**Left five-finger robot hand**

**Who needs it and why**
- Builders of service robots and research arms, who must handle tools, bags and handles made for people.

**What it must do**
- Each finger curls on its own. The thumb bends, and swings across the palm by at least 65°.
- A finger closes fully in under 1 s.
- Press with 10 N at any fingertip pad, anywhere in the bend, and 15 N at the thumb's pad.
- Carry 5 kg hung in the four bent fingers, and keep its grip when the supply is cut.
- Survive 80 N against a fingertip pad, in any posture.
- A knock on the back of a finger does no damage.
- Fingertips repeat to 0.2 mm.
- Report position and force for every driven motion.

**Size and mass**
- At most 240 mm from the arm's face to the longest fingertip; palm at most 90 mm wide.
- 540 g. Nothing may sit behind the arm's face.

**Fits to**
- Arm spigot 38 mm across and 8 mm long, with four M3 radial threads at 90°, 4 mm from its shoulder.
- 24 V, 48 W at most, and RS485, through the arm cable's five-pin GX12 plug.

**Where it works**
- Indoors, dry, up to 40 °C.

**Volume, cost and supply**
- 1,000 a year. Works cost up to €1,500 each, tooling spread over three years.
- We mill, turn and assemble in house. Regular suppliers cover sheet cutting and bending, casting, forging, plastic and rubber moulding, powder printing, grinding, gear cutting, springs, plating and circuit boards.

## Design

**What the loads ask**

Five kilograms in four fingers is 12.3 N each, hung in the crook of the finger. The 10 N at the tip is harder. If one drive bends both joints of a finger at about the same rate, the pad moves about 107 mm per radian of knuckle, so 10 N needs about 1.07 N m there. The 80 N overload is a strength case, not a grip. The grip must hold with the supply off, so the drives have to lock themselves.

**Where the drives go**

Drives behind the wrist with tendons are ruled out by the arm's face. A motor in every joint means twelve of them: at 30 g each that is 360 g, two thirds of the allowance, and the cost aim speaks against it too. I take six linear servos with self-locking lead screws, 184 g together, and let rigid couplers move the other joints. They are bought with position and force sensors inside.

Four in-line servos, 10.8 mm wide, lie side by side in the palm, each behind its own finger. The thumb's bend servo has to lie in the thumb's first segment, which is 56 mm between pivots. An in-line case is 63.7 mm long, so there I use the folded type, 42.5 mm long. A second folded servo lies across the heel of the palm and swings the thumb.

**One finger, four times**

The rod pushes a crank 7.4 mm from the knuckle, so its 10 mm stroke turns the knuckle 85°. A steel coupler from the knuckle bracket crosses the link and bends the end joint at nearly the same rate.

The standard in-line reduction gives 100 N at stall and 18 mm/s, which is too weak. Twice the reduction would take 10/9 = 1.1 s to close, which is too slow. I order 1.5 times: 105 N working, 150 N at stall, 12 mm/s, so 0.83 s. On the straight finger the crank's lever is only 5.4 mm: 150 × 5.4 = 810 N mm, less 42 for the return spring, over 107 mm, is 7 N. From 25° on it is about 10 N.

With the finger straight, 80 N on the pad puts about 700 N of compression into the coupler and 1,300 N onto the link's two heels, which stop against the bracket's shoulders. They bear on 2 × 1.3 × 1.9 = 4.9 mm², so 265 MPa. A common cast aluminium yields near 200 MPa, so the brackets, links and end cores are milled from 7075-T6. The holes are reamed, because the pivots need it.

For knocks, the crank pin sits in a curved slot of the link. A push on the finger's back folds the knuckle up to 30° ahead of the rod and spares the screw. An extension spring from that pin to the coupler opens the finger and keeps the pin at the slot's end.

The spring also serves repeatability. The tip moves 107/5.4 = 20 times as far as the rod, so 0.03 mm of play in one pin would show as 0.6 mm. The thumb's joints have springs for the same reason.

Main pivots are 3 mm hardened 420 axles in phosphor bronze bushes; the finger couplers turn on 2 mm hardened dowels. Couplers are laser-cut from 301 spring steel and reamed.

**The thumb**

The bend servo pushes a crank of 12.8 mm on the second segment, which turns 46°. Two long couplers carry that motion back to the yoke and so bend the base joint; a short one bends the tip. Two 304 plates, screwed to a milled bridge, carry the first segment, so its covers bear no drive load.

The yoke turns on a 3 mm shaft in a block on the frame. With the thumb open, 15 N acts 104 mm from the block, and the bushes' centres are 4.4 mm apart: 15 × 104 / 4.4 = 355 N on each. Ball bearings on a 3 mm shaft are too weak for that, so these are flanged bronze bushes, at 355 / (3 × 2.8) = 42 MPa. The swing crank is 8.2 mm, which gives 75°.

**Frame, covers and wrist**

A milled 7075 frame carries five of the servos, the finger brackets, thumb block and boards. It is screwed to a turned 6061 flange with a 38.05 mm bore, 8.1 mm deep, and four 3.5 mm radial holes.

The covers are PC-ABS mouldings. Four fingers make 4,000 first covers a year, which pays for a mould where printing would not. To hold tooling down, all four fingers share bracket, link, core, coupler and first cover; only the end cover and its soft tip come in three lengths. Grip faces are TPE moulded onto the covers, or NBR parts bonded on. The neck is a moulding apart from the palm shell, so that each can leave its mould.

**Power and leads**

Six servos at 2 A and 8 V could draw 96 W together, twice the supply. The controller therefore shares 5 A (40 W) among them, and a servo that has reached its force rests on its screw. The converter sits on a board in the neck and gives its heat to the frame through a gap pad. The controller board lies on the palm side of the frame. The bend servo's lead crosses below the yoke near the swing axis, where it moves least, and is tied down where it enters the palm.

**Putting it together**

The swing joint and its servo go onto the frame first, then the boards. Each finger is built on the bench and laid into its bay; two M2 screws hold its bracket, and a snap-in acetal spacer holds the servos' tail pins. Then come the palm shell, end covers and palm pad. The thumb goes on as a unit, with one stay and one clipped pin, and then gets its outer cover and pad. Neck, flange, back cover and heel cover close the hand. With the flange and neck off, its lead freed, its bonded pad peeled away and its outer cover removed, the thumb comes off again by the same stay and pin.

**Check against the brief**

- Separate finger curl, and thumb swing over 65°: met, 75°.
- Closing under 1 s: met by the servo's rated speed, 0.83 s.
- 10 N at a fingertip: missed near straight, where it is 7 N; about 10 N from 25° on, before friction, so that is to be measured too. The cure is a stronger, heavier motor, with (1,070 + 42)/5.4 = 206 N at stall plus what friction takes, and still over 10 mm/s; would the buyer take 7 N there instead?
- 15 N at the thumb: not shown. With the thumb open it asks about 140 N of the screw, above the 105 N rating and close to the 150 N stall, before friction. The bend servo needs a slower reducer, which the closing time allows, as it binds only the fingers; then it is to be tested.
- 5 kg: to be tested. I estimate 80 N on each finger screw, against 105 N.
- Grip without supply: met, by the self-locking screws.
- 80 N on a fingertip: to be tested on the straight finger, where the bracket's front M2 screw also sees about 330 MPa. Missed on a curled one: its servo holds about 11 N, so 80 N would put 150 × 80/11 = 1,090 N into the screw, and just off the heels 80 × 107/5.4 = 1,590 N; nothing relieves it. Each servo's tail needs a catch that lets go above the stall force but below what the screw stands, so that the servo slides back, by up to 10 mm, and the finger opens onto its heels. The palm must grow by that much, and how the catch resets has to be worked out.
- Knocks: to be tested. The price is a soft finger: 42/107 = 0.4 N on the back of the tip starts the fold.
- Repeatability: not shown. 0.2 mm at the tip leaves the rod 0.2/20 = 0.01 mm, and the servo's order names no such figure. The maker has to give it; if it is coarser, the knuckle needs an angle sensor of its own.
- Position and force reports: met for position and for the fingers' force, by each servo's sensors; the finger servos' force sensors are ordered to read to the stall force, 150 N, since one that ends at the standard servo's 100 N would miss the top third. With a stronger motor they must read to its stall force instead. The thumb servos' order doesn't state a force range yet; it must reach their stall too.
- Size: met, 217 mm long and about 81 mm across the palm with its pad, with nothing behind the arm's face. The servos' slide makes it 217 + 10 = 227 mm, which leaves 13 mm for longer motors.
- 540 g: missed. I estimate 589 g with the cable plug, to be weighed. At least 49 g must come out of the frame, flange, thumb plates and covers, plus what the catches, the longer palm and any heavier motors add; how thin they can go has to be worked out.
- Arm, plug and bus: met, with 38.05 mm over 38, 8.1 mm over 8, the radial holes 4 mm from the shoulder, and a five-pin GX12 socket wired for 24 V and RS485.
- 48 W: to be tested, since it depends on the controller's sharing.
- 40 °C: to be tested; the power board's inlet pin is the place to measure.
- Cost: not costed. Prices for servos, parts and assembly, plus the moulds spread over 3,000 hands, have to be added up against €1,500 before release. Six drives, shared finger parts and moulded covers serve it.

One corner of the motion needs care: with the thumb swung less than 21° from open, its pad meets the palm before the bend ends, so the controller limits the bend there.

The model that follows doesn't have the stronger motors, the bend servo's slower reducer, the catches with their longer palm, or the lighter parts yet. Next:

1. Get the buyer's answer on the straight finger, which settles the motor and so the force of the catch; until then neither the servos nor the model can be released.
2. Design the catch and try it on a curled finger; release waits for this.
3. Lighten the hand and weigh it; release waits for this too.

design.py (build123d, millimetres) builds the pieces and their assembly, and ends with product, the parts list, where each made piece names the folder of its shop programs. Its other words: bodies: what moves as one, the first standing still; joins: how the copies of a body hold; joints: a tree, each at 0 in the pose drawn; loops: pins that close a linkage; springs: their two ends; order: each copy with the way it comes from, and how far; show: about six seconds of the product at work; stands: false if it is held, hung or bolted down; mounted: what a wall, door or bench holds; yearly: how many are made in a year; spec: the ratings, loads, sizes and flows of such a product; drives: what moves each axis; tools: tool points with their payload; harnesses: wires and cables with their ends, holds and runs, cut to length. Part 1 of 3:

FILE: design.py
"""Left five-finger robot hand: six linear servos move twelve joints through rigid couplers."""

from cmath import phase, rect
from functools import cache
from math import acos, asin, cos, degrees, hypot, radians, sin, sqrt, tan

from build123d import *


# The links of a digit lie in their XY plane: X along the link, Y toward its pad, Z along its pivots.
# A point in that plane is a complex number.

# Pivots: hardened axles run in bronze, hardened dowels in the softer steel of couplers and rod ends, all greased
PLAY, SIDE_GAP, GRIP = 0.03, 0.1, 0.03
DOWEL_GRIP = 0.02  # an m6 dowel is 0.012 to 0.028 tight in its H7 seat
AXLE_D, DOWEL_D, BUSH_D, BUSH_L = 3, 2, 4.5, 2.8
DOWEL_SEAT, TAIL_PIN_SEAT = DOWEL_D - DOWEL_GRIP, AXLE_D - DOWEL_GRIP
FORK_W, LINK_W, COUPLER_T, SLOT_W = 8, 10.8, 2, 2.2
EYE_R, SMALL_EYE_R, COUPLER_EYE_R, COUPLER_W = 3.1, 2.3, 2.2, 2.6
HEAD_AF, HEAD_H, AXLE_TAP, LAND_D = 4, 1, 4, 3.015
FINGER_SEAT, THUMB_SEAT, CHEEK = 6.6, 9, (LINK_W - FORK_W) / 2 - SIDE_GAP
WAFER_D, WAFER_H, PROUD = 4, 0.8, 0.05  # an axle stands proud of its cover, so that its screw tightens on steel
EAR_R, EAR_FACE = 4, FINGER_SEAT + PROUD + WAFER_H
FINGER_AXLE_L, FINGER_HEAD_H, THUMB_AXLE_L = LINK_W / 2 + FINGER_SEAT + PROUD, EAR_FACE - LINK_W / 2, 2 * THUMB_SEAT + PROUD
DRAFT = 0.7

# Servos
STROKE, ROD_D, ROD_L, ROD_PROUD, NUT_D, NUT_L = 10, 5, 18, 0.5, 6, 3
INLINE_L, FOLDED_L, SERVO_W, NOSE_W, NOSE_H, TAIL_T = 63.7, 42.5, 10.8, 8.4, 10.8, 3
INLINE_H, FOLDED_H, FOLDED_BACK, FOLDED_MOTOR = 13.2, 24.8, 4, 31
INLINE_OUTLET, FOLDED_OUTLET = 14.5 + 8.9j, FOLDED_BACK - 0.3 + 5.8j
RELIEF, ROD_EYE_D, ROD_COLLAR = 0.9, 4.6, 0.6
ROD_END_L, STUD_L, TEE_H, TEE_NECK, ROD_EYE_T, ROD_SLOT = 5.5, 3.1, 4.4, 4, 2.3, 2.5
TIMING_T = 0.3  # a hard shim, picked so that the rod's fitting comes tight with its eye square
FITTING_L = ROD_END_L - TIMING_T

# Fingers: knuckle x and z, fan, length of the end segment, knuckle angle as it stands
FINGERS = {"index": (-26.9, 136.6, -2, 46, 73), "middle": (-7.7, 137.1, 0, 48.7, 61), "ring": (11.4, 136.7, 3, 46, 66), "little": (30.5, 135.2, 6, 39, 64)}
MIDDLE_JOINT, END_OPEN = 32 + 2.5j, 10
CRANK, COUPLER_FOOT, COUPLER_HEAD = -5 - 5.5j, -2.6 + 4.9j, -4.4 - 2.8j
FINGER_TAIL = complex(CRANK.real - INLINE_L - ROD_END_L, -7)
FOOT_BACK, FOOT_FRONT, FOOT_END, FRAME_TOP, FOOT_SCREWS = 1.3, 5.2, -21, -8.5, (-12, -17.5)
BRACKET_SLOT_END, CORE_SLOT_END = -5.6, 2.8
KNUCKLE_R, SHOULDER, HEEL = 3.9, -5.2, complex(-7.5, FOOT_BACK - 0.05)  # the open finger's heels stop on the bracket's shoulders
LINK_WEB = [(14, 3.7), (20, 2.6), (26, 1.8), (26, 4.45), (14, 4.45)]
FOLD, FOLD_SLOT_W = 30, 2.1  # a push on the finger's back folds the knuckle so far ahead of the rod
SPRING_LUG, LUG_R, LUG_HOLE = 27.5 - 3.5j, 1.3, 1.2  # on the coupler
EYE_SLOT_W, EYE_SLOT_FLOOR = 0.8, FITTING_L - 1.9  # in the rod end

# Extension springs have coned ends and small hooks on their axis. Coils: outside diameter, full turns, length from each
# anchor to the body, mean radius of the far hook, and how far its centre lies short of the anchor
PULL_WIRE, CONE_TURNS, HOOK_R = 0.6, 2, 1.32
RETURN_COIL, SWING_COIL = (5.2, 14, 10.2, 3.3, 1.6, 1.43), (4.4, 29, 8, 2.4, HOOK_R, 0)

# Skins are rows: place along the link, back, front, half width, fullness of back and front (2 is an ellipse)
RUBBER, RIB_R, RIB_ARCH, RIB_SPAN = 0.8, 0.5, 2, 54
FIRST_ROWS = ((-9, -10, 7, 7.4, 3.8, 4), (-2, -10.9, 7.5, 7.9, 3.4, 4), (5, -11.3, 7.7, 8.4, 2.9, 3.6), (13, -11.2, 7.6, 8.7, 2.7, 3.3), (22, -10.2, 7.3, 8.5, 2.7, 3.3), (30, -9, 7.2, 8, 2.9, 4), (37, -7.8, 7, 7.5, 2.9, 5))
END_ROWS = ((-1, -8.3, 4.6, 7.2, 3.3, 3.4), (6, -8.5, 4.8, 7.1, 2.9, 3), (12, -8.3, 4.6, 6.7, 2.7, 2.8), (22, -7.4, 3.2, 6.1, 2.6, 2.6), (30, -6.4, 3.8, 5.8, 2.6, 2.5), (37, -5.4, 4.7, 5.7, 2.6, 2.5), (43, -4.4, 4.5, 5.3, 2.6, 2.5), (46.5, -3.4, 3.4, 4.6, 2.5, 2.4), (48.2, -2, 2, 3.3, 2.4, 2.2), (48.7, -0.6, 0.6, 1.2, 2, 2))
FORMER_ROWS = ((3, -7.6, 3.9, 6.4, 3.1, 3.1), (12, -7.5, 3.8, 5.9, 2.7, 2.8), (22, -6.6, 2.3, 5.3, 2.6, 2.6), (30, -5, 2, 4.7, 2.6, 2.6), (35, -2.8, 1.6, 4.1, 2.6, 2.6), (41, -1.8, 1.5, 3.3, 2.6, 2.6), (43, -1, 1, 2.4, 2.4, 2.4))
END_ROOT, END_LONGEST, NAIL = 14, 48.7, 31
SLEEVE_RIBS, CROOK_RIBS, TIP_RIBS, CROOK, TIP_PAD = (12, 16, 20), (12.5, 16, 19.5), (6.5, 10.6, 14.7, 18.8), 11 + 4.6j, 37 + 4.7j
# Rooms are rows too: place, back crest and corner, front corner and crest, half width, half width of the back crest
FIRST_REAR_ROOM = ((-30, -9.4, -8.6, 10.5, 11.5, 6.37, 5.2), (-3.5, -9.1, -8.3, 10.2, 11.2, 6.1, 4.9), (-2, -9, -8.25, 10.15, 11.15, 5.77, 4.7), (1, -8.6, -7.9, 10.1, 11.1, 5.73, 4), (5.5, -8.5, -6.5, 10, 11, 5.68, 2.9), (6.3, -8.45, -6.45, 4.77, 5.8, 5.67, 2.8), (26.5, -8.1, -5.6, 4.6, 5.5, 5.5, 2))
FIRST_FRONT_ROOM = ((26.5, -7.15, -5.6, 4.6, 5.3, 5.5, 2), (28, -7.17, -5.72, 4.62, 5.33, 5.61, 2.3), (28.5, -7.18, -5.75, 10, 11, 5.62, 2.4), (58, -7.45, -6.1, 10.3, 11.3, 5.91, 3))
END_ROOM = ((-20, -11.4, -11.2, 6.9, 7.1, 4.4, 3.3), (0.6, -11, -10.8, 3.1, 3.3, 4.19, 3.06), (0.7, -6.9, -6.7, 3.08, 3.28, 4.18, 3.05), (14.1, -5.3, -5.1, 0.6, 0.8, 4.04, 2.9), (15, -5.2, -4.4, -0.4, 0.5, 3.4, 2), (31, -2.9, -2.4, -0.8, -0.3, 2.4, 1.6))

# Thumb
SWING_AXIS, SWING_OPEN, SWING_NOW = -20.5 - 17j, 195, 68
BASE_JOINT, BASE_OPEN, BASE_L = 11.3 + 59.9j, 38, 56
MIDDLE_OPEN, MIDDLE_NOW, MIDDLE_L, TIP_OPEN = -11, 10, 22.6, 8
THUMB_TAIL, TIP_ANCHOR, CHIN_SCREW, LONG_HEAD = 3 - 11.3j, 52.3 + 6.6j, 46.6 - 18.2j, -2.8 - 6.6j
LONG_FOOT, TIP_HEAD, BEND_CRANK = 5 + 66.8j, -7 - 5.8j, (-5 - 11.8j) * rect(1, radians(-MIDDLE_OPEN))
SWING_CRANK_R, SWING_CRANK_ANGLE, SWING_Z, SWING_TAIL_Y = 8.2, -139.5, 66.2, -10.2
LONG_COUPLER_T, PLATE_T, COLLAR_D, COLLAR_H = 1, 1.2, 6, 1.1
PLATE_IN = LINK_W / 2 + LONG_COUPLER_T + 2 * SIDE_GAP
PLATE_OUT = PLATE_IN + PLATE_T
BRIDGE, BRIDGE_L, BRIDGE_H, BRIDGE_PITCH, BRIDGE_HOLE = 42 + 3.9j, 13, 6, 7, 3.2
BRIDGE_SCREWS = BRIDGE - BRIDGE_PITCH / 2, BRIDGE + BRIDGE_PITCH / 2
YOKE_LOW, YOKE_TOP, BLOCK_LOW, BLOCK_TOP, HUB_R, BLOCK_R = 51, 69, 55.6, 62.8, 3.5, 5
CAP_D, CAP_BORE, CAP_T = 6, 1.7, 0.4  # washer on top of the swing shaft
THRUST_H = 0.6
LOWER_JAW, UPPER_JAW = BLOCK_LOW - THRUST_H - SIDE_GAP / 2, BLOCK_TOP + THRUST_H + SIDE_GAP / 2
YOKE_PLAN = ((0, 0, HUB_R), (4, 2 - LINK_W / 2, 2), (16, -LINK_W / 2, 0), (16, LINK_W / 2, 0), (4, LINK_W / 2 - 2, 2))
YOKE_THROAT, SHAFT_L, SHAFT_LAND = BLOCK_R + 0.4, YOKE_TOP - YOKE_LOW, 3.5
PIN_HEAD_D, PIN_HEAD_H, PIN_END = 3, 0.4, 1.2  # the yoke's three pins have a head and a clip
YOKE_PIN_GRIP, SWING_PIN_GRIP, LOOP_PIN_GRIP = 2 * PLATE_IN, YOKE_TOP - UPPER_JAW, LOWER_JAW - YOKE_LOW
CLIP_GROOVE_D, CLIP_GROOVE_W, CLIP_D, CLIP_T = 1.5, 0.5, 4, 0.4  # DIN 6799 1.5
TAIL_SPACER_L = PLATE_IN - TAIL_T / 2 - SIDE_GAP
BLOCK_X, BLOCK_W, BLOCK_FOOT, BLOCK_FRONT, BLOCK_TOE, BLOCK_SINK, BLOCK_SCREWS = -16.8, 8, 49, -7.4, -6.3, 1, (52, 57.6)
ANCHOR_R, ANCHOR_H, ANCHOR_FOOT, ANCHOR_TOP, ANCHOR_PIN, ANCHOR_SCREWS = 2.7, 7, 3.2, 81.2, 71.4, (74.4, 78.6)
MIDDLE_WEB = [(1.5, -16), (10.5, -11.8), (5, -4), (0.5, -4)]
MIDDLE_FORK = 13.5
# Three springs hold the thumb's pivots to one side of their play. Coils: wire, mean radius, whole turns, length of each leg
BASE_COIL, TIP_COIL, COIL_GAP = (0.9, 3, 5, 7.5, 12.5), (0.5, 2, 2, 6, 4.5), 0.02
NOSE_SLOT_W, NOSE_SLOT_END = 6.2, 7.2
SWING_SPRING_Z, LOOP_SLOT = (YOKE_LOW + LOWER_JAW) / 2, 1
THUMB_WALL, COVER_SEAT, CHIN_SEAT, STAYS = 1.3, PLATE_OUT + 1.2, 6.5, (0, THUMB_TAIL, TIP_ANCHOR)
STAY_HALF = COVER_SEAT + PROUD
BASE_ROWS = ((-10, -8, 6, 10.3, 4, 4), (-5, -13, 10, 11, 4.5, 4), (0, -16.7, 12.4, 11.4, 5.2, 4), (8, -18.4, 13.2, 11.6, 5, 4), (20, -20, 13, 11.6, 4.5, 4), (35, -21.2, 12.3, 11.6, 4, 4.5), (50, -21.4, 11.8, 11.6, 3.8, 5.5), (60, -20.6, 10.8, 11.5, 3.4, 5.5), (68, -19.6, 9.6, 11, 3, 5))
MIDDLE_ROWS = ((-12, -16, 5, 9.9, 3.6, 5), (2, -17.2, 5.3, 10, 3.5, 5), (12, -16, 5.6, 10, 3.2, 4), (20, -13.9, 5.5, 9.6, 3.1, 3.8), (28, -11.4, 5.2, 9, 3, 3.6))
THUMB_TIP_ROWS = ((0, -11.3, 5.2, 8.9, 3, 3), (8, -10.2, 5.8, 8.7, 2.8, 2.8), (16, -8.4, 5.7, 8.1, 2.6, 2.6), (22, -6.4, 4.5, 7, 2.5, 2.5), (25.3, -4.6, 2.7, 5.2, 2.3, 2.3), (26.8, -2.8, 1, 3, 2.1, 2.1), (27.2, -1.5, -0.3, 1, 2, 2))
THUMB_RIBS, BAND_RIBS, THUMB_TIP_RIBS = (19, 23.5, 28, 32.5), (14, 17, 20), (12, 15.5, 19)
MIDDLE_REAR_ROOM = ((-32, -15.7, -10.5, 9.4, 10.4, 8.35, 6), (3.9, -15.1, -10, 9.1, 10.1, 8, 5.6), (4.6, -14.9, -9.9, 9.05, 10.05, 6, 5.4), (8.4, -14, -9.6, 9, 10, 5.7, 5), (8.9, -13.9, -9.5, 3.4, 3.7, 5.65, 4.9), (20.5, -11.2, -8, 3.25, 3.55, 5.53, 4.2), (22.5, -10.3, -7.5, 3.2, 3.5, 5.5, 4.1))
MIDDLE_FRONT_ROOM = ((22.5, -10.3, -7.5, 3.2, 3.5, 5.5, 4.1), (48, -10.6, -7.8, 13, 13.3, 5.76, 4.4))

# Palm rows: height, back, front, thumb side, little finger's side, fullness of back and front
SHELL_WALL, PAD_T, NECK_TOP, LIP_H, PARTING_LEAN = 1.5, 1.4, 43, 1.8, 4.4
PALM_ROWS = ((40, -20.6, 21.2, -23.6, 23.8, 2.1, 2.1), (43, -19.5, 21, -24, 24.6, 2.2, 2.2), (48, -18, 21.3, -27.5, 30, 2.7, 2.8), (54, -16.8, 21.8, -33, 35.5, 3.5, 3.5), (62, -16.2, 22.2, -36.5, 38.2, 4.5, 4), (75, -15.8, 21.2, -38.2, 39.4, 5.5, 4.4), (95, -15.6, 17, -39.3, 40.5, 6, 6), (115, -15.4, 13.6, -39.7, 41, 7, 8), (127, -15.2, 12.2, -39.7, 41, 7, 9))
CROWN_ROWS = ((130.5, -14.9, 10.6, -39.7, 41, 7, 9), (134, -14.5, 5.5, -39.4, 41, 7, 9), (136.8, -14, -0.5, -38.5, 40.9, 6, 7), (138.2, -13.2, -4.5, -37.2, 40.5, 5.5, 6))
CROWN_ROOM_ROWS = ((129.7, -13.4, 9.3, -38.2, 39.5, 7, 9), (132.7, -13.1, 4.8, -38, 39.4, 7, 9), (135.4, -12.6, -1.1, -37.3, 39.3, 6, 7), (136.7, -12, -4.8, -36.2, 38.7, 5.5, 6))
NECK_ROWS = ((8, -25.2, 25.2, -25.2, 25.2, 2, 2), (14, -26, 26, -26, 26, 2, 2), (24, -25.7, 25.4, -25.4, 25.4, 2, 2), (34, -24.2, 23.6, -24.6, 24.9, 2, 2), PALM_ROWS[1])
NECK_ROOM_ROWS = ((-8, -24.3, 24.3, -24.3, 24.3, 2, 2), (12, -23.9, 23.9, -23.9, 23.9, 2, 2), (24, -23.6, 23.4, -23.4, 23.4, 2, 2), (34, -22.2, 21.6, -22.6, 22.9, 2, 2), (42, -17, 18.5, -21.2, 21.7, 2.1, 2.1), (47, -15.4, 18, -20.8, 21.3, 2.1, 2.1))
LIP_ROWS = ((41, -18.5, 19.5, -22.3, 22.8, 2.2, 2.2), (NECK_TOP + LIP_H, -17.2, 19.35, -22.2, 22.7, 2.2, 2.2))
OPENING_W, OPENING_BACK = 17, 11.8
SCOOP_FLOOR, SCOOP_MOUTH = (6.5, -13.4, 47.4, 76, 9), (26, -7.4, 46.6, 111, 28)  # depth, side, bottom, top, corner
WINDOW = ((-11, 49.4, 1), (-11, 71.5, 1), (-29.6, 71.5, 1), (-29.6, 54.2, 1), (-24, 49.4, 1)), 8.8
SIDE_WINDOW = ((-8, 49.1, 1), (-8, 72.2, 1), (-14.6, 72.2, 1), (-14.6, 49.1, 1)), 15.2  # for the swing rod and its spring
LEAD_WINDOW = ((-8, 48.4, 1), (-8, 50.6, 1), (-12.6, 50.6, 1), (-12.6, 48.4, 1)), 18.8  # takes the thumb's lead in front of the spring
PAD_OUTLINE = ((-4.5, 54.5, 3), (29, 56, 8), (45, 66, 0), (45, 126.3, 0), (-36, 125.5, 2), (-35.5, 100.6, 2), (-31.5, 75.5, -23))
PAD_EDGE = 8.2
HEEL_SEAM = 68  # the back cover ends at the servos' tails
TONGUES, TONGUE_W, TONGUE_L, TONGUE_Y = (-15, 15), 6, 2.6, (13.1, 14.2)  # under the heel cover
SHELL_SCREWS = ((-17.4, 122), (20, 121), (0, 58), (15, 58))
COVER_SCREWS = ((-17.2, 109), (18.8, 109), (-9, 52), (9, 52))

# Wrist; the neck is a moulding of its own, so that it and the palm shell both draw
FLANGE_D, FLANGE_H, SPIGOT_D, FLANGE_TOP = 49.3, 8, 47.6, 12
ARM_D, ARM_DEPTH, ARM_HOLE, ARM_COUNTERBORE, ARM_SINK = 38.05, 8.1, 3.5, 6, 2.5
SOCKET_Z, SOCKET_D, PANEL_OUT, PANEL_IN, PLUG_Y, PLUG_END = 26, 12, 23.8, 21.4, 57, 37  # GX12 connector
SOCKET_TAIL = 9

# Frame
FRAME_FRONT, BEAM_FRONT, RIB_TOP, FRAME_BACK = -3.4, -7.5, 5, 8.5
FRAME_FOOT, TAIL_BEAM, KNUCKLE_RIBS, KNUCKLE_BEAM = 11, (47.5, 72), 104, 114
FRAME_RIGHT = ((15, FRAME_FOOT, 0), (19, 44, -4), (27.2, 58, 3), (32.2, 64.6, -2), (34, 68.4, 1), (36.6, 100, 0))
FRAME_CROWN = (("little", 7.6), ("ring", 8), ("ring", -8), ("middle", 8), ("index", 8), ("index", -9))
FRAME_LEFT = ((-35.6, 100, 0), (-33.4, 70, 1), (-35, 64.6, -3), (-29, 59, 3), (-18.5, 50, 3), (-19, 42, -4))
BAY_W, BAY_START, BAY_FLOOR, CUTTER_R = 11.6, FINGER_TAIL.real + 3.6, -1.5, 2.2
TAIL_FLOOR, PIN_FLOOR = -FINGER_TAIL.imag - 3.8, -FINGER_TAIL.imag - AXLE_D / 2
SERVO_POCKETS = (  # from and to along the finger, width, floor, corner
    (BAY_START, FOOT_END, BAY_W, BEAM_FRONT, CUTTER_R),  # open bay
    (-30, 0, BAY_W, BAY_FLOOR, CUTTER_R),  # floor under the nose
    (-30, 0, LINK_W + 0.05, -FOOT_FRONT, CUTTER_R),  # seat of the knuckle bracket
    (FINGER_TAIL.real - 5.2, FINGER_TAIL.real + 8, TAIL_T + 2 * SIDE_GAP, TAIL_FLOOR, 1.4),  # slot for the tail
    (FINGER_TAIL.real - AXLE_D / 2 - 0.01, FINGER_TAIL.real + AXLE_D / 2 + 0.01, SERVO_W, PIN_FLOOR, 1.4))  # groove for the tail pin
SMALL_TAP, ANCHOR_TAP, BLOCK_TAP, FOOT_TAP = 4.5, 5.5, 5.5, 8
SPUR_W, SPUR_BACK, SPUR_TOP = 18, 13, 18
FLANGE_SCREWS = [complex(s * x, y) for x, y in ((12, -0.4), (6, 10)) for s in (1, -1)]
HEAT_BAR, HEAT_BAR_BACK, WINDOW_TOP, GAP_PAD = (23.8, 30.2), 0, 42, (19, 6, 1.25)
FOOT_POCKETS = ((SPUR_TOP, WINDOW_TOP, HEAT_BAR_BACK), (SPUR_TOP, HEAT_BAR[0], BEAM_FRONT), (HEAT_BAR[1], WINDOW_TOP, BEAM_FRONT))  # from, to, floor
POST_X, POST_D, POST_L, POST_NECK, POST_NECK_D = 19, 3, 20, 18.5, 2
MOUNTS, MOUNT_PEG = ((-4.5, 48.6, 11.5), (7.5, 58, 10)), 4.5  # x, z and height of the tie mounts for the thumb's lead and the link
SPACER_X, SPACER_Z, SPACER_T, REBATE_Y = (-32, 30.2), 62.2, 3, -1.4
SNAP_ROOM = 0.2  # between the spacer's barbs and the floors of their rebates
PEGS, PEG_D, PEG_L = (-16, 15.1), 2, 2.5
SHELL_SCREW_SEAT, SHELL_SCREW_L, SHELL_PILOT, BLOCK_SCREW_SEAT = 5.2, 16, 4.8, 3.8
ANCHOR_FACE, BLOCK_BACK = FRAME_FRONT - ANCHOR_FOOT, FRAME_FRONT + BLOCK_SINK
BOARD_T, BOARD_LIFT = 1, 1
BOARD_Y = FRAME_FRONT - BOARD_LIFT
SOLDER_GROOVE = (100.4, 106.6)
MAIN_BOARD, MAIN_SCREWS = (-33.5, 33.5, 96, 113.5), COVER_SCREWS[:2]
POWER_BOARD, POWER_SCREWS = (-18, 18, 13, 41), ((-12.2, 30), (12.2, 30))
SERVO_PORTS, MAIN_LINK, THUMB_PORT, POWER_LINK = (-27.5, -16.5, 5.5, 16.5, 27.5), -5.5, -5, 4


def turned(p, angle):
    return p * rect(1, radians(angle))


def heading(p):
    return degrees(phase(p))


def xy(p):
    return p.real, p.imag


def at(p, angle=0, z=0):
    return Location((*xy(p), z), (0, 0, angle))


def across(p, z):
    """A place on the pivot p whose own Z points away from the link's middle plane."""
    return Location((*xy(p), z), (180 * (z < 0), 0, 0))


def inward(p, z):
    return across(p, z) * Rot(180, 0, 0)


def meet(a, ra, b, rb, near):
    """The pin that lies ra from a and rb from b."""
    d = abs(b - a)
    x = (d * d + ra * ra - rb * rb) / (2 * d)
    return min((a + (b - a) / d * complex(x, s * sqrt(ra * ra - x * x)) for s in (1, -1)), key=lambda p: abs(p - near))


COUPLER_L = abs(MIDDLE_JOINT + turned(COUPLER_HEAD, END_OPEN) - COUPLER_FOOT)
LONG_COUPLER_L = abs(BASE_L + turned(LONG_HEAD, MIDDLE_OPEN) - turned(LONG_FOOT - BASE_JOINT, -BASE_OPEN))
TIP_COUPLER_L = abs(MIDDLE_L + turned(TIP_HEAD, TIP_OPEN) - turned(TIP_ANCHOR - BASE_L, -MIDDLE_OPEN))
SWING_CRANK, FOLD_END = turned(SWING_CRANK_R, SWING_CRANK_ANGLE), turned(CRANK, -FOLD)
SWING_TAIL = complex((SWING_AXIS + turned(SWING_CRANK, SWING_OPEN)).real + FOLDED_L + ROD_END_L, SWING_TAIL_Y)
UPRIGHT = Plane((0, 0, 0), (0, 0, 1), (1, 0, 0))
PARTING = Plane((0, 0, NECK_TOP), (1, 0, 0), (0, -cos(radians(PARTING_LEAN)), sin(radians(PARTING_LEAN))))
KNUCKLES = {name: Pos(x, 0, z) * Rot(0, fan, 0) * UPRIGHT.location for name, (x, z, fan, *_) in FINGERS.items()}
LOW, HIGH = (Align.CENTER, Align.CENTER, Align.MIN), (Align.CENTER, Align.CENTER, Align.MAX)


def facing(y):
    """The plane at y, seen from the palm side."""
    return Plane.XZ.offset(-y)


def outline(*discs):
    """The face inside a belt that runs anticlockwise round discs (x, y, r); a negative r is a hollow."""
    runs = []
    for (x0, y0, r0), (x1, y1, r1) in zip(discs, discs[1:] + discs[:1]):
        a, b = complex(x0, y0), complex(x1, y1)
        out = (b - a) / abs(b - a) * rect(1, -acos((r0 - r1) / abs(b - a)))
        runs.append((a + r0 * out, b + r1 * out))
    with BuildSketch() as sketch:
        with BuildLine():
            for (p, q), (following, _) in zip(runs, runs[1:] + runs[:1]):
                Line(xy(p), xy(q))
                if abs(following - q) > 1e-6:
                    TangentArc(xy(q), xy(following), tangent=xy(q - p))
        make_face()
    face = sketch.face()
    return face if face.normal_at().Z > 0 else -face


def oval(angle, x, back, front, left, right, n_back, n_front, middle):
    """A point on a full oval across X, whose flanks lean a little for draft."""
    c, s = xy(turned(1, angle))
    n, depth = (n_front, front - middle) if c > 0 else (n_back, middle - back)
    r, lean = (1 + 0.026 / n**2) / (abs(c) ** n + abs(s) ** n) ** (1 / n), 0.04 * (1 - 2 / n)
    return x, middle + depth * r * c * (1 - lean * abs(s)), (left + right) / 2 + (right - left) / 2 * r * s * (1 - lean * abs(c))


def section(*row):
    count = 32
    return Wire([Edge.make_bspline([oval((k + 2.5) * 360 / count, *row) for k in range(count)], range(count + 1), 3, periodic=True)])


def even(rows, count):
    """Rows at even steps, on curves that pass through the given ones without overshoot."""
    steps = [hypot(b[0] - a[0], 2 * max(abs(v - u) for u, v in zip(a[1:5], b[1:5]))) for a, b in zip(rows, rows[1:])]
    rates = [[(v - u) / h for u, v in zip(a, b)] for a, b, h in zip(rows, rows[1:], steps)]
    slopes = [rates[0], *([2 * p * q / (p + q) if p * q > 0 else 0 for p, q in zip(a, b)] for a, b in zip(rates, rates[1:])), rates[-1]]
    out = []
    for i in range(count):
        s, k = i * sum(steps) / (count - 1), 0
        while k < len(steps) - 1 and s > steps[k]:
            s, k = s - steps[k], k + 1
        t, h = s / steps[k], steps[k]
        out.append([(1 + 2 * t) * (1 - t) ** 2 * a + t * (1 - t) ** 2 * h * p + t * t * (3 - 2 * t) * b + t * t * (t - 1) * h * q for a, b, p, q in zip(rows[k], rows[k + 1], slopes[k], slopes[k + 1])])
    return out


def inset(rows, wall=0):
    """The rows with both sides written out, and moved in by a wall."""
    rows = [r if len(r) == 7 else (*r[:3], -r[3], *r[3:]) for r in rows]
    spans = zip(rows[:1] + rows, rows, rows[1:] + rows[-1:])
    return tuple((r[0], *(r[i] + wall * hypot(1, (b[i] - a[i]) / (b[0] - a[0])) * (1 if i % 2 else -1) for i in range(1, 5)), *r[5:]) for a, r, b in spans)


@cache
def skin(rows, wall=0):
    return Solid.make_loft([section(*r, (r[1] + r[2]) / 2) for r in even(inset(rows, wall), 2 * len(rows) + 2)])


@cache
def upright_skin(rows, lean=PARTING_LEAN):
    """A skin of the palm or the wrist, widest along the parting."""
    return Solid.make_loft([UPRIGHT * section(*r, (NECK_TOP - r[0]) * tan(radians(lean))) for r in even(rows, 2 * len(rows) + 2)])


@cache
def tunnel(rows):
    """An eight-sided room along X."""
    wires = []
    for x, back, back_corner, front_corner, front, half, crest in rows:
        side = [(back, crest), (back_corner, half), (front_corner, half), (front, crest / 2)]
        wires.append(Wire.make_polygon([(x, y, z) for y, z in side] + [(x, y, -z) for y, z in side[::-1]]))
    return Solid.make_loft(wires, ruled=True)


def ribbed(rows, places, wall=0):
    """A skin with grip ribs across its pad; they arch toward the tip and run out in the flanks."""
    fine = even(inset(rows, wall), 400)
    with BuildPart() as part:
        add(skin(rows, wall))
        for place in places:
            points = []
            for t in (k / 4 for k in range(-4, 5)):
                x, sink = place - RIB_ARCH * t**2, RIB_R * (0.3 + 1.4 * t**6)
                _, back, front, left, right, *fullness = min(fine, key=lambda r: abs(r[0] - x))
                points.append(oval(RIB_SPAN * t, x, back + sink, front - sink, left + sink, right - sink, *fullness, (back + front) / 2))
            path = Edge.make_spline(points)
            with BuildSketch(Plane(path @ 0, z_dir=path % 0)):
                Circle(RIB_R)
            sweep(path=path)
    return part.part


def zone(discs, under):
    """Where rubber lies: inside a side outline and outside the body under it."""
    with BuildPart() as part:
        extrude(outline(*discs), 14, both=True, taper=-DRAFT)
        add(under, mode=Mode.SUBTRACT)
    return part.part


def bores(d, *points):
    """Holes right through, along Z."""
    with Locations(*map(xy, points)):
        Cylinder(d / 2, 300, mode=Mode.SUBTRACT)


def slot(width, web):
    """Leaves only the web between two cheeks."""
    with BuildSketch() as gap:
        Rectangle(200, 200)
        Polygon(*web, align=None, mode=Mode.SUBTRACT)
    extrude(gap.sketch, width / 2, both=True, mode=Mode.SUBTRACT)


def between(x0, x1):
    return [(x0, -30), (x1, -30), (x1, 30), (x0, 30)]


def screw_wells(points, z):
    """An axle's end passes through the floor of each well, and its screw's head laps that floor."""
    with Locations(*[across(p, z) for p in points]):
        Cone(WAFER_D / 2 + 0.1, WAFER_D / 2 + 0.3, 5, align=LOW, mode=Mode.SUBTRACT)
        Cylinder(AXLE_D / 2 + 0.05, abs(z), mode=Mode.SUBTRACT)


def axle_seats(points, head, screw):
    """A hexagon for the axle's head on one side of a cover, and a well for its screw on the other."""
    with BuildSketch(*[Plane(across(p, head)) for p in points]) as hexagons:
        RegularPolygon(HEAD_AF / 2 + SIDE_GAP, 6, major_radius=False)
    extrude(hexagons.sketch, 5, taper=-2, mode=Mode.SUBTRACT)
    with Locations(*[across(p, head) for p in points]):
        Cylinder(AXLE_D / 2 + 0.05, abs(head), mode=Mode.SUBTRACT)
    screw_wells(points, screw)


# Finger covers


@cache
def sleeve_zone():
    return zone(((3, -13, 0), (6.4, -13, 0), (13, -7.4, -4.2), (26, -8.6, -1.2), (27.6, -13, 0), (30.8, -13, 0), (27.2, -5.4, 3), (31, 3, -4.6), (27, 10, 0), (8.2, 10, 0)), skin(FIRST_ROWS, RUBBER))


@cache
def first_cover_blank():
    with BuildPart() as part:
        add(skin(FIRST_ROWS))
        side = outline((-3, -13, 0), (32.6, -13, 0), (32.4, -1.7, 0), (*xy(MIDDLE_JOINT), EAR_R), (28.9, 6.4, 0), (28.7, 10, 0), (5, 10, 0), (4.6, 6.6, 0), (0, 0, 6.3), (*xy(CRANK), 2.7), (-3.5, -8.4, 0))
        extrude(side, 14, both=True, taper=DRAFT, mode=Mode.INTERSECT)
        add(sleeve_zone(), mode=Mode.SUBTRACT)
        with Locations(across(MIDDLE_JOINT, EAR_FACE), across(MIDDLE_JOINT, -EAR_FACE)):  # the ears are faced flat
            Cone(EAR_R + 0.1, EAR_R + 0.9, 2, align=LOW, mode=Mode.SUBTRACT)
        axle_seats((0, MIDDLE_JOINT), LINK_W / 2, -FINGER_SEAT)
    return part.part


def make_first_cover():
    with BuildPart() as part:
        add(first_cover_blank())
        add(tunnel(FIRST_REAR_ROOM), mode=Mode.SUBTRACT)
        add(tunnel(FIRST_FRONT_ROOM), mode=Mode.SUBTRACT)
    return part.part


def make_finger_sleeve():
    with BuildPart() as part:
        add(ribbed(FIRST_ROWS, SLEEVE_RIBS))
        add(sleeve_zone(), mode=Mode.INTERSECT)
    return part.part


def along(x, length):
    """A place on the longest end segment, moved to one of this length."""
    return x if x <= END_ROOT + 1 else END_ROOT + (x - END_ROOT) * (length - END_ROOT) / (END_LONGEST - END_ROOT)


def shortened(rows, length):
    return tuple((along(r[0], length), *r[1:]) for r in rows)


@cache
def tip_zone(length):
    nail = along(NAIL, length)
    return zone(((7.4, 9, 0), (12.5, 5, 4.6), (nail - 2.5, -3.8, -2.4), (nail, -11, 0), (55, -11, 0), (55, 9, 0)), skin(shortened(FORMER_ROWS, length)))


@cache
def end_cover_blank(length):
    with BuildPart() as part:
        add(skin(shortened(END_ROWS, length)))
        extrude(outline((-0.95, -11, 0), (52, -11, 0), (52, 9, 0), (6.8, 9, 0), (5.6, 2.4, 0), (4.2, 1.4, 0), (0, 0, -4.3), (-0.05, -4.4, 0)), 14, both=True, taper=DRAFT, mode=Mode.INTERSECT)
        add(tip_zone(length), mode=Mode.SUBTRACT)
    return part.part


def end_cover(length):
    with BuildPart() as part:
        add(end_cover_blank(length))
        add(tunnel(shortened(END_ROOM, length)), mode=Mode.SUBTRACT)
    return part.part


def fingertip_skin(length):
    """The far ribs count from the tip; the little finger has room for three of them."""
    return ribbed(shortened(END_ROWS, length), [*CROOK_RIBS, *(length - x for x in TIP_RIBS if length - x > CROOK_RIBS[-1] + 3)])


def fingertip(length):
    with BuildPart() as part:
        add(fingertip_skin(length))
        add(tip_zone(length), mode=Mode.INTERSECT)
    return part.part


def make_long_end_cover():
    return end_cover(FINGERS["middle"][3])


def make_end_cover():
    return end_cover(FINGERS["index"][3])


def make_short_end_cover():
    return end_cover(FINGERS["little"][3])


def make_long_fingertip():
    return fingertip(FINGERS["middle"][3])


def make_fingertip():
    return fingertip(FINGERS["index"][3])


def make_short_fingertip():
    return fingertip(FINGERS["little"][3])


# Thumb covers


@cache
def thumb_cover_blank(side):
    with BuildPart() as part:
        add(skin(BASE_ROWS))
        profile = outline((-0.5, -1.5, 7), (2, -20, 0), (10, -26, 0), (58, -26, 0), (57.2, -18.8, 1.2), (54.5, -9.2, -8.4), (50.8, 2, 0), (53, 7, 3.4), (56.6, 15, 0), (13.2, 15, 0))
        extrude(profile, 14, both=True, taper=DRAFT, mode=Mode.INTERSECT)
        screw_wells(STAYS, side * COVER_SEAT)
        if side < 0:
            with Locations(across(CHIN_SCREW, -CHIN_SEAT)):
                Cone(1.7, 1.9, 5, align=LOW, mode=Mode.SUBTRACT)
                Cone(0.9, 1, CHIN_SEAT + 1, align=HIGH, mode=Mode.SUBTRACT)
    return part.part


@cache
def thumb_cover_room(side):
    with BuildPart() as part:
        add(skin(BASE_ROWS, THUMB_WALL))
        extrude(outline((*xy(TIP_ANCHOR), 2.95), (42, 6, 2.95)), PLATE_OUT + 2 * SIDE_GAP, both=True, taper=DRAFT)  # clears the plates' eyes
        with Locations(*[across(p, side * PLATE_OUT) for p in STAYS]):
            Cone(2.85, 3.05, 5, align=LOW, mode=Mode.SUBTRACT)
        with Locations(across(CHIN_SCREW, side * 12)):
            Cone(2, 2.2, 13, align=HIGH, mode=Mode.SUBTRACT)
        if side > 0:
            with Locations(across(CHIN_SCREW, 4.4)):
                Cone(0.72, 0.65, 7, align=HIGH)
        else:
            with Locations(across(CHIN_SCREW, 1 - CHIN_SEAT)):
                Cone(2.7, 2.9, 6, align=LOW, mode=Mode.SUBTRACT)
    return part.part


def thumb_cover(side):
    with BuildPart() as part:
        add(thumb_cover_blank(side))
        add(thumb_cover_room(side), mode=Mode.SUBTRACT)
        split(bisect_by=Plane.XY, keep=Keep.TOP if side > 0 else Keep.BOTTOM)
    return part.part


def make_outer_thumb_cover():
    return thumb_cover(1)


def make_inner_thumb_cover():
    return thumb_cover(-1)


@cache
def thumb_pad_blank():
    with BuildPart() as part:
        add(ribbed(BASE_ROWS, THUMB_RIBS, -RUBBER))
        extrude(outline((15.5, 17, 0), (11.5, 7, 3), (34, 10, 10.5), (47.5, 9, 0), (50, 17, 0)), 14, both=True, mode=Mode.INTERSECT)
    return part.part


def make_thumb_pad():
    with BuildPart() as part:
        add(thumb_pad_blank())
        add(skin(BASE_ROWS), mode=Mode.SUBTRACT)
    return part.part


@cache
def band_zone():
    discs = ((10.8, 8, 0), (10.4, 4, 0), (8, 0.8, 2.4), (13, -8, 6), (12.4, -15, 0), (12.6, -19, 0), (23, -19, 0), (19.8, -12, 3), (22.8, -0.4, -4.3), (23.4, 4.6, 0), (23.6, 8, 0))
    return zone(discs, skin(MIDDLE_ROWS, RUBBER))


@cache
def middle_cover_blank():
    with BuildPart() as part:
        add(skin(MIDDLE_ROWS))
        side = outline((0, 0, 4.5), (-6, -9.5, 4.4), (-4, -15.6, 0), (-3.6, -20, 0), (25.8, -20, 0), (23.6, -4.6, 0), (MIDDLE_L, 0, 3.9), (25.2, 3.4, 0), (25.6, 8, 0), (8, 8, 0), (7.6, 4.6, 0))
        extrude(side, 14, both=True, taper=DRAFT, mode=Mode.INTERSECT)
        add(band_zone(), mode=Mode.SUBTRACT)
        axle_seats((0, LONG_HEAD), -THUMB_SEAT, THUMB_SEAT)
        axle_seats((MIDDLE_L,), -LINK_W / 2, FINGER_SEAT)
    return part.part


def make_middle_cover():
    with BuildPart() as part:
        add(middle_cover_blank())
        add(tunnel(MIDDLE_REAR_ROOM), mode=Mode.SUBTRACT)
        add(tunnel(MIDDLE_FRONT_ROOM), mode=Mode.SUBTRACT)
    return part.part


def make_thumb_band():
    with BuildPart() as part:
        add(ribbed(MIDDLE_ROWS, BAND_RIBS))
        add(band_zone(), mode=Mode.INTERSECT)
    return part.part


TIP_CORE = ((0, 0, EYE_R), (*xy(TIP_HEAD), COUPLER_EYE_R), (20, -1, 2.6), (5.2, 5.8, -4))


@cache
def thumb_tip_blank():
    with BuildPart() as part:
        add(ribbed(THUMB_TIP_ROWS, THUMB_TIP_RIBS))
        extrude(outline((0.9, -13, 0), (32, -13, 0), (32, 8, 0), (6.8, 8, 0), (5.6, 2.6, 0), (4.2, 1.2, 0), (0, 0, -4.2), (0.8, -4.4, 0)), 12, both=True, mode=Mode.INTERSECT)
    return part.part


def make_thumb_tip():
    with BuildPart() as part:
        add(thumb_tip_blank())
        extrude(outline(*TIP_CORE), FORK_W / 2, both=True, mode=Mode.SUBTRACT)
    return part.part


# Palm covers


def scoop(wall=0):
    """The hollow in which the thumb swings."""
    with BuildPart() as part:
        for depth, side, bottom, top, corner in (SCOOP_FLOOR, SCOOP_MOUTH):
            side, top = side + 0.7 * wall, top + 0.3 * wall
            with BuildSketch(facing(wall - depth)):
                add(outline((-60, bottom - wall, 0), (side - 2, bottom - wall + 2, 2), (side - corner, top - corner, corner), (-60, top, 0)))
        loft(ruled=True)
    return part.part


def finger_openings(back):
    """Each widens toward the half of the mould that forms it."""
    half, flare = OPENING_W / 2, 0.3
    with BuildPart() as part:
        with BuildSketch(*[Plane(k * Plane.YZ.offset(-4 if back else FRAME_TOP).location) for k in KNUCKLES.values()]):
            add(outline((15, -half - flare, 0), (15, half + flare, 0), (5.5 - OPENING_BACK, half - 5.5, 5.5), (5.5 - OPENING_BACK, 5.5 - half, 5.5)))
        extrude(amount=20)
    return part.part


def palm_room():
    return upright_skin(inset(PALM_ROWS, SHELL_WALL) + CROWN_ROOM_ROWS)


@cache
def palm_blank():
    with BuildPart() as part:
        add(upright_skin(PALM_ROWS + CROWN_ROWS))
        with BuildSketch(Plane.YZ):
            rise = NECK_TOP + 30 * tan(radians(DRAFT))
            Polygon((-30, 30), (30, 30), (30, rise), (0, NECK_TOP), (-30, rise), align=None)
        extrude(amount=50, both=True, mode=Mode.SUBTRACT)
    return part.part


@cache
def palm_shell_blank():
    with BuildPart() as part:
        add(palm_blank())
        add(scoop(), mode=Mode.SUBTRACT)
        add(finger_openings(False), mode=Mode.SUBTRACT)
    return part.part


@cache
def palm_shell_room():
    with BuildPart() as part:
        add(palm_room())
        add(scoop(SHELL_WALL), mode=Mode.SUBTRACT)
        for discs, depth in (WINDOW, SIDE_WINDOW, LEAD_WINDOW):
            extrude(facing(-4) * outline(*discs), depth - 4, taper=1)
        with Locations(*[facing(FRAME_FRONT) * Pos(*p) for p in SHELL_SCREWS]):
            Cone(2.2, 2.45, 22, align=LOW, mode=Mode.SUBTRACT)
            Cone(0.88, 0.8, FRAME_FRONT - SHELL_SCREW_SEAT + SHELL_SCREW_L + 0.6, align=LOW)
    return part.part


def make_palm_shell():
    with BuildPart() as part:
        add(palm_shell_blank())
        add(palm_shell_room(), mode=Mode.SUBTRACT)
        split(bisect_by=PARTING, keep=Keep.TOP)
    return part.part


def tongues(top):
    with BuildPart() as part:
        with BuildSketch(facing(TONGUE_Y[0])):
            with Locations(*[(x, HEEL_SEAM) for x in TONGUES]):
                RectangleRounded(TONGUE_W, 2 * TONGUE_L, 0.8)
        extrude(amount=TONGUE_Y[0] - top, taper=-3)
    return part.part


def cover_screws(side):
    return [p for p in COVER_SCREWS if (p[1] - HEEL_SEAM) * side > 0]


def crown_slope(z):
    """The crown falls away from the parting, for draft."""
    return Plane((0, (NECK_TOP - z) * tan(radians(PARTING_LEAN)) - 1, z), z_dir=(0, -tan(radians(DRAFT)), -1))


@cache
def back_blank(side):
    """The back of the hand above (1) or below (-1) the heel's seam."""
    with BuildPart() as part:
        add(palm_blank())
        split(bisect_by=Plane((0, 0, HEEL_SEAM), z_dir=(0, -sin(radians(DRAFT)), side)))
        if side > 0:
            split(bisect_by=crown_slope(CROWN_ROWS[-1][0]))
            add(tongues(TONGUE_Y[1]))
        with Locations(*[facing(FRAME_BACK + SHELL_WALL) * Pos(*p) for p in cover_screws(side)]):
            Cone(2.4, 2.2, 10, align=HIGH, mode=Mode.SUBTRACT)
            Cylinder(1.1, 6, mode=Mode.SUBTRACT)
    return part.part


@cache
def back_room(side):
    with BuildPart() as part:
        add(palm_room())
        if side > 0:
            split(bisect_by=crown_slope(CROWN_ROOM_ROWS[-1][0]))
            add(finger_openings(True))
            add(tongues(20), mode=Mode.SUBTRACT)
        with Locations(*[facing(FRAME_BACK) * Pos(*p) for p in cover_screws(side)]):
            Cone(3.6, 3.4, 10, align=HIGH, mode=Mode.SUBTRACT)
    return part.part


def back_shell(side):
    with BuildPart() as part:
        add(back_blank(side))
        add(back_room(side), mode=Mode.SUBTRACT)
        split(bisect_by=PARTING, keep=Keep.BOTTOM)
    return part.part


def make_back_cover():
    return back_shell(1)


def make_heel_cover():
    return back_shell(-1)


@cache
def palm_pad_blank():
    with BuildPart() as part:
        add(upright_skin(inset(PALM_ROWS + CROWN_ROWS[:1], -PAD_T)))
        extrude(facing(-PAD_EDGE) * outline(*PAD_OUTLINE), 20, mode=Mode.INTERSECT)
    return part.part


def make_palm_pad():
    with BuildPart() as part:
        add(palm_pad_blank())
        add(upright_skin(PALM_ROWS + CROWN_ROWS), mode=Mode.SUBTRACT)
    return part.part


@cache
def neck_blank():
    with BuildPart() as part:
        add(upright_skin(NECK_ROWS, 0))
        add(upright_skin(LIP_ROWS, 0))
    return part.part


@cache
def neck_room():
    with BuildPart() as part:
        add(upright_skin(NECK_ROOM_ROWS, 0))
        with Locations(Pos(0, PANEL_IN + 0.1, SOCKET_Z) * Rot(DRAFT, 0, 0)):
            Box(40, 10, 90, align=(Align.CENTER, Align.MIN, Align.CENTER), mode=Mode.SUBTRACT)
    return part.part


def socket_seat():
    """Spot face and hole for the GX12 socket."""
    with BuildPart() as part:
        with Locations(facing(PANEL_OUT) * Pos(0, SOCKET_Z)):
            Cone(8.6, 7.8, 22, align=HIGH)
            Cone(SOCKET_D / 2 + 0.15, SOCKET_D / 2 + 0.05, 5, align=LOW)
    return part.part


def make_wrist_neck():
    with BuildPart() as part:
        add(neck_blank())
        add(neck_room(), mode=Mode.SUBTRACT)
        add(socket_seat(), mode=Mode.SUBTRACT)
    return part.part


# Pivot parts


def tube(d, bore, length, lead=0.2):
    with BuildPart() as part:
        Cylinder(d / 2, length, align=LOW)
        if lead:
            chamfer(part.edges().sort_by(Axis.Z)[-1], lead)
        bores(bore, 0)
    return part.part

def make_bush():
    return tube(BUSH_D + GRIP, AXLE_D, BUSH_L, 0.3)


def make_yoke_bush():
    return tube(BUSH_D + GRIP, AXLE_D, LINK_W, 0.3)


def collared(collar, seat):
    with BuildPart() as part:
        Cylinder(COLLAR_D / 2, collar, align=HIGH)
        Cylinder((BUSH_D + GRIP) / 2, seat, align=LOW)
        chamfer(part.edges().sort_by(Axis.Z)[-1], 0.2)
        bores(AXLE_D, 0)
    return part.part


def make_flanged_bush():
    return collared(COLLAR_H, PLATE_T)


def make_swing_bush():
    return collared(THRUST_H, BUSH_L)


def make_tail_spacer():
    return collared(TAIL_SPACER_L, PLATE_T)


def tapped(d, pitch, depth, *places):
    """Blind tapped holes, each down the -Z of its place; the drill runs on under the thread."""
    with Locations(*places):
        Cylinder(d / 2, depth, align=HIGH, mode=Mode.SUBTRACT)
        Cylinder((d - pitch) / 2, depth + 3 * pitch, align=HIGH, mode=Mode.SUBTRACT)


def groove(d, z, width):
    """A groove down to the diameter d, from z upward."""
    with BuildSketch(Plane.XY.offset(z)) as ring:
        Circle(d)
        Circle(d / 2, mode=Mode.SUBTRACT)
    extrude(ring.sketch, width, mode=Mode.SUBTRACT)


def axle(length, head=0, land=0):
    """A journal with a tapped end; its land is pressed into the near cheek."""
    with BuildPart() as part:
        Cylinder((AXLE_D - PLAY) / 2, length, align=LOW)
        chamfer(part.edges().sort_by(Axis.Z)[-1], 0.3)
        if land:
            Cylinder(LAND_D / 2, land, align=LOW)
        if head:
            with BuildSketch():
                RegularPolygon(HEAD_AF / 2, 6, major_radius=False)
            extrude(amount=-head)
        tapped(1.6, 0.35, AXLE_TAP, Pos(0, 0, length))
    return part.part


def make_finger_axle():
    return axle(FINGER_AXLE_L, FINGER_HEAD_H, CHEEK)


def make_thumb_axle():
    return axle(THUMB_AXLE_L, HEAD_H)


def make_thumb_stay():
    with BuildPart() as part:
        Cylinder((AXLE_D - PLAY) / 2, 2 * STAY_HALF)
        chamfer(part.edges().filter_by(GeomType.CIRCLE), 0.3)
        tapped(1.6, 0.35, AXLE_TAP, across(0, STAY_HALF), across(0, -STAY_HALF))
    return part.part


def make_swing_shaft():
    return axle(SHAFT_L, land=SHAFT_LAND)


def clevis_pin(grip):
    """Slips out when its clip is off."""
    with BuildPart() as part:
        Cylinder(PIN_HEAD_D / 2, PIN_HEAD_H, align=HIGH)
        Cylinder(DOWEL_D / 2, grip + PIN_END, align=LOW)
        chamfer(part.edges().sort_by(Axis.Z)[-1], 0.2)
        groove(CLIP_GROOVE_D, grip, CLIP_GROOVE_W)
    return part.part


def make_yoke_pin():
    return clevis_pin(YOKE_PIN_GRIP)


def make_swing_pin():
    return clevis_pin(SWING_PIN_GRIP)


def make_loop_pin():
    return clevis_pin(LOOP_PIN_GRIP)


def rod_stud():
    """M3 stud below the collar, as long as the 3 mm hole in the servo's rod allows."""
    with BuildPart() as part:
        Cylinder(1.5, STUD_L, align=HIGH)
        chamfer(part.edges().sort_by(Axis.Z)[0], 0.3)
        groove(2.35, -RELIEF, RELIEF)
    return part.part


def make_rod_end():
    with BuildPart() as part:
        with Locations((0, 0, FITTING_L)):
            Cylinder(FORK_W / 2, TEE_H)
        chamfer(part.edges().filter_by(GeomType.CIRCLE), 0.5)
        Box(TEE_H, 20, 40, mode=Mode.INTERSECT)
        Cylinder(TEE_NECK / 2, FITTING_L, align=LOW)
        with Locations((0, 0, EYE_SLOT_FLOOR)):
            Box(20, EYE_SLOT_W, TEE_H, align=LOW, mode=Mode.SUBTRACT)
        add(rod_stud())
        with Locations((0, 0, FITTING_L)):
            Cylinder((DOWEL_D + PLAY) / 2, 20, rotation=(90, 0, 0), mode=Mode.SUBTRACT)
    return part.part


def make_rod_eye():
    with BuildPart() as part:
        Cylinder(ROD_EYE_D / 2, FITTING_L + COUPLER_EYE_R, align=LOW)
        chamfer(part.edges().sort_by(Axis.Z)[-1], 1)
        with Locations(*[(0, s * (ROD_EYE_T / 2 + 5), ROD_COLLAR) for s in (1, -1)]):
            Box(10, 10, 10, align=LOW, mode=Mode.SUBTRACT)
        add(rod_stud())
        with Locations((0, 0, FITTING_L)):
            Cylinder((DOWEL_D + PLAY) / 2, 20, rotation=(90, 0, 0), mode=Mode.SUBTRACT)
    return part.part


# Finger linkage. The rod pushes the crank pin against the end of a slot, so a push on the finger's back folds it and spares
# the servo. The spring runs from that pin to the coupler: it opens the finger and also holds the pin to the slot's end, on
# 8 to 12 mm of lever together, with 42 N mm when open and 108 N mm at 60 degrees. The cover's walls keep the crank pin in


def make_knuckle_bracket():
    with BuildPart() as part:
        extrude(outline((FOOT_END, FOOT_BACK, 0), (-5.6, FOOT_BACK - 2.2, -2.2), (0, 0, EYE_R), (*xy(COUPLER_FOOT), SMALL_EYE_R), (FRAME_TOP + 0.3, FOOT_FRONT + 2.2, -2.2), (FOOT_END, FOOT_FRONT, 0)), LINK_W / 2, both=True)
        with Locations(across(SHOULDER, FORK_W / 2), across(SHOULDER, -FORK_W / 2)):
            Box(20, 20, 5, align=(Align.MIN, Align.CENTER, Align.MIN), mode=Mode.SUBTRACT)
        slot(SLOT_W, between(-30, BRACKET_SLOT_END))
        bores(BUSH_D, 0)
        bores(DOWEL_SEAT, COUPLER_FOOT)
        with Locations(*[(x, 0, 0) for x in FOOT_SCREWS]):
            Cylinder(1, 20, rotation=(90, 0, 0), mode=Mode.SUBTRACT)  # M2
    return part.part


def make_finger_link():
    with BuildPart() as part:
        heel = (SHOULDER, HEEL.imag + CUTTER_R, -CUTTER_R), (HEEL.real, HEEL.imag - 0.4, 0.4)
        crank, web = ((*xy(FOLD_END), SMALL_EYE_R), (*xy(CRANK), SMALL_EYE_R)), [(*p, 0) for p in LINK_WEB[-2:]]
        extrude(outline(*crank, (19, -0.8, 3), (*xy(MIDDLE_JOINT), 2.8), (28.6, web[0][1] + CUTTER_R, -CUTTER_R), web[1], (0, 0, KNUCKLE_R), *heel), LINK_W / 2, both=True)
        slot(FORK_W + 2 * SIDE_GAP, LINK_WEB)
        with BuildSketch():
            with BuildLine(mode=Mode.PRIVATE):
                arc = CenterArc((0, 0), abs(CRANK), heading(FOLD_END), FOLD)
            SlotArc(arc, FOLD_SLOT_W)
        extrude(amount=LINK_W, both=True, mode=Mode.SUBTRACT)
        bores(AXLE_D, 0, MIDDLE_JOINT)
    return part.part


def make_end_core():
    with BuildPart() as part:
        extrude(outline((*xy(COUPLER_HEAD), COUPLER_EYE_R), (-0.6, -0.4, 6.2), (END_ROOT - 1.5, -3.7, 1.5), (END_ROOT - 1.5, -0.7, 1.5), (0, 0, EYE_R)), FORK_W / 2, both=True)
        slot(SLOT_W, between(CORE_SLOT_END, 30))
        bores(BUSH_D, 0)
        bores(DOWEL_SEAT, COUPLER_HEAD)
    return part.part


def coupler(length, thickness, holes, bow=0, lug=()):
    """A flat link with an eye at each end."""
    first, second = ((x, 0, d / 2 + 1.2) for x, d in zip((0, length), holes))
    half, blend = COUPLER_W / 2, 3
    with BuildPart() as part:
        low = [(5, bow - half - blend, -blend), *(lug or [(length - 5, -half - blend, -blend)])]
        high = [(length - 5, half + blend + bow / 2, -blend), (5, bow + half + blend, -blend)]
        extrude(outline(first, *low, second, *high), thickness / 2, both=True)
        for x, d in zip((0, length), holes):
            bores(d + PLAY * (d == DOWEL_D), x)
    return part.part


def make_finger_coupler():
    root = 1
    with BuildPart() as part:
        add(coupler(COUPLER_L, COUPLER_T, (DOWEL_D, DOWEL_D), lug=((SPRING_LUG.real - LUG_R - root, -COUPLER_W / 2 - root, -root), (*xy(SPRING_LUG), LUG_R))))
        bores(LUG_HOLE, SPRING_LUG)
    return part.part


# Thumb linkage


def make_long_coupler():
    return coupler(LONG_COUPLER_L, LONG_COUPLER_T, (DOWEL_D, AXLE_D))


def make_tip_coupler():
    return coupler(TIP_COUPLER_L, COUPLER_T, (AXLE_D, DOWEL_D), 0.9)


def make_thumb_plate():
    with BuildPart() as part:
        extrude(outline((0, 0, 3.7), (*xy(THUMB_TAIL), 3.3), (46, -8.2, -4), (BASE_L, 0, 3.6), (*xy(TIP_ANCHOR), 2.6), (12, 4, 3)), PLATE_T / 2, both=True)
        bores(BUSH_D, 0, BASE_L, THUMB_TAIL)
        bores(AXLE_D, TIP_ANCHOR)
        bores(BRIDGE_HOLE, *BRIDGE_SCREWS)
    return part.part


def make_thumb_bridge():
    """Both plates are screwed to it, and make one frame."""
    with BuildPart() as part:
        with BuildSketch():
            RectangleRounded(BRIDGE_L, BRIDGE_H, 1)
        extrude(amount=PLATE_IN, both=True)
        bores(3, *(p - BRIDGE for p in BRIDGE_SCREWS))  # M3
    return part.part


def make_middle_core():
    with BuildPart() as part:
        extrude(outline((0, 0, EYE_R), (*xy(LONG_HEAD), 2.5), (*xy(BEND_CRANK), SMALL_EYE_R), (MIDDLE_L, 0, 2.8)), LINK_W / 2, both=True)
        slot(ROD_SLOT, MIDDLE_WEB)
        slot(FORK_W + 2 * SIDE_GAP, between(-30, MIDDLE_FORK))
        bores(AXLE_D, 0, LONG_HEAD, MIDDLE_L)
        bores(DOWEL_SEAT, BEND_CRANK)
    return part.part


def make_tip_core():
    with BuildPart() as part:
        extrude(outline(*TIP_CORE), FORK_W / 2, both=True)
        slot(SLOT_W, between(CORE_SLOT_END, 30))
        bores(BUSH_D, 0)
        bores(DOWEL_SEAT, TIP_HEAD)
    return part.part


def make_thumb_yoke():
    """Each jaw has a crank: the swing rod pushes the upper one, the spring pulls the lower."""
    with BuildPart() as part:
        waist, flank = (*xy(turned(4.4 - 4.1j, SWING_CRANK_ANGLE)), -CUTTER_R), (1.5, -LINK_W / 2 - 5.2, -5.2)
        extrude(Pos(0, 0, YOKE_LOW) * outline(YOKE_PLAN[0], waist, (*xy(SWING_CRANK), SMALL_EYE_R), flank, *YOKE_PLAN[2:]), YOKE_TOP - YOKE_LOW)
        side = outline((-10, YOKE_LOW, 0), (NOSE_SLOT_END, YOKE_LOW, 0), (*xy(BASE_JOINT), EYE_R), (*xy(LONG_FOOT), YOKE_TOP - LONG_FOOT.imag), (-10, YOKE_TOP, 0))
        extrude(Plane.XZ * side, 10, both=True, mode=Mode.INTERSECT)
        with Locations((YOKE_THROAT, 0, (BLOCK_LOW + BLOCK_TOP) / 2)):
            Box(30, 30, UPPER_JAW - LOWER_JAW, align=(Align.MAX, Align.CENTER, Align.CENTER), mode=Mode.SUBTRACT)
        with Locations((NOSE_SLOT_END, 0, BASE_JOINT.imag)):
            Box(30, NOSE_SLOT_W, 30, align=(Align.MIN, Align.CENTER, Align.CENTER), mode=Mode.SUBTRACT)
        for z, width in ((SWING_Z, ROD_SLOT), (SWING_SPRING_Z, LOOP_SLOT)):
            with BuildSketch(Plane.XY.offset(z)):
                Rectangle(40, 40)
                add(outline(*YOKE_PLAN), mode=Mode.SUBTRACT)
            extrude(amount=width / 2, both=True, mode=Mode.SUBTRACT)
        bores(AXLE_D, 0)
        bores(DOWEL_D + PLAY, SWING_CRANK)
        for p, d in ((BASE_JOINT, BUSH_D), (LONG_FOOT, DOWEL_D + PLAY)):
            with Locations(Plane.XZ * at(p)):
                Cylinder(d / 2, 20, mode=Mode.SUBTRACT)
    return part.part


def make_thumb_block():
    left, right = BLOCK_X - BLOCK_W / 2, BLOCK_X + BLOCK_W / 2
    with BuildPart() as part:
        extrude(Pos(0, 0, BLOCK_LOW) * outline((left, BLOCK_BACK, 0), (left - 3, BLOCK_FRONT - 1, -3), (*xy(SWING_AXIS), BLOCK_R), (right - 3, BLOCK_FRONT, 3), (right, BLOCK_BACK, 0)), BLOCK_TOP - BLOCK_LOW)
        with Locations((BLOCK_X, BLOCK_TOE, BLOCK_FOOT)):
            Box(BLOCK_W, BLOCK_BACK - BLOCK_TOE, BLOCK_LOW - BLOCK_FOOT, align=(Align.CENTER, Align.MIN, Align.MIN))
        bores(BUSH_D, SWING_AXIS)
        with Locations(facing(BLOCK_BACK) * Pos(BLOCK_X, BLOCK_SCREWS[0])):
            Cylinder(1.25, 12, mode=Mode.SUBTRACT)
        tapped(2.5, 0.45, BLOCK_TAP, facing(BLOCK_BACK) * Pos(BLOCK_X, BLOCK_SCREWS[1]) * Rot(180, 0, 0))
    return part.part
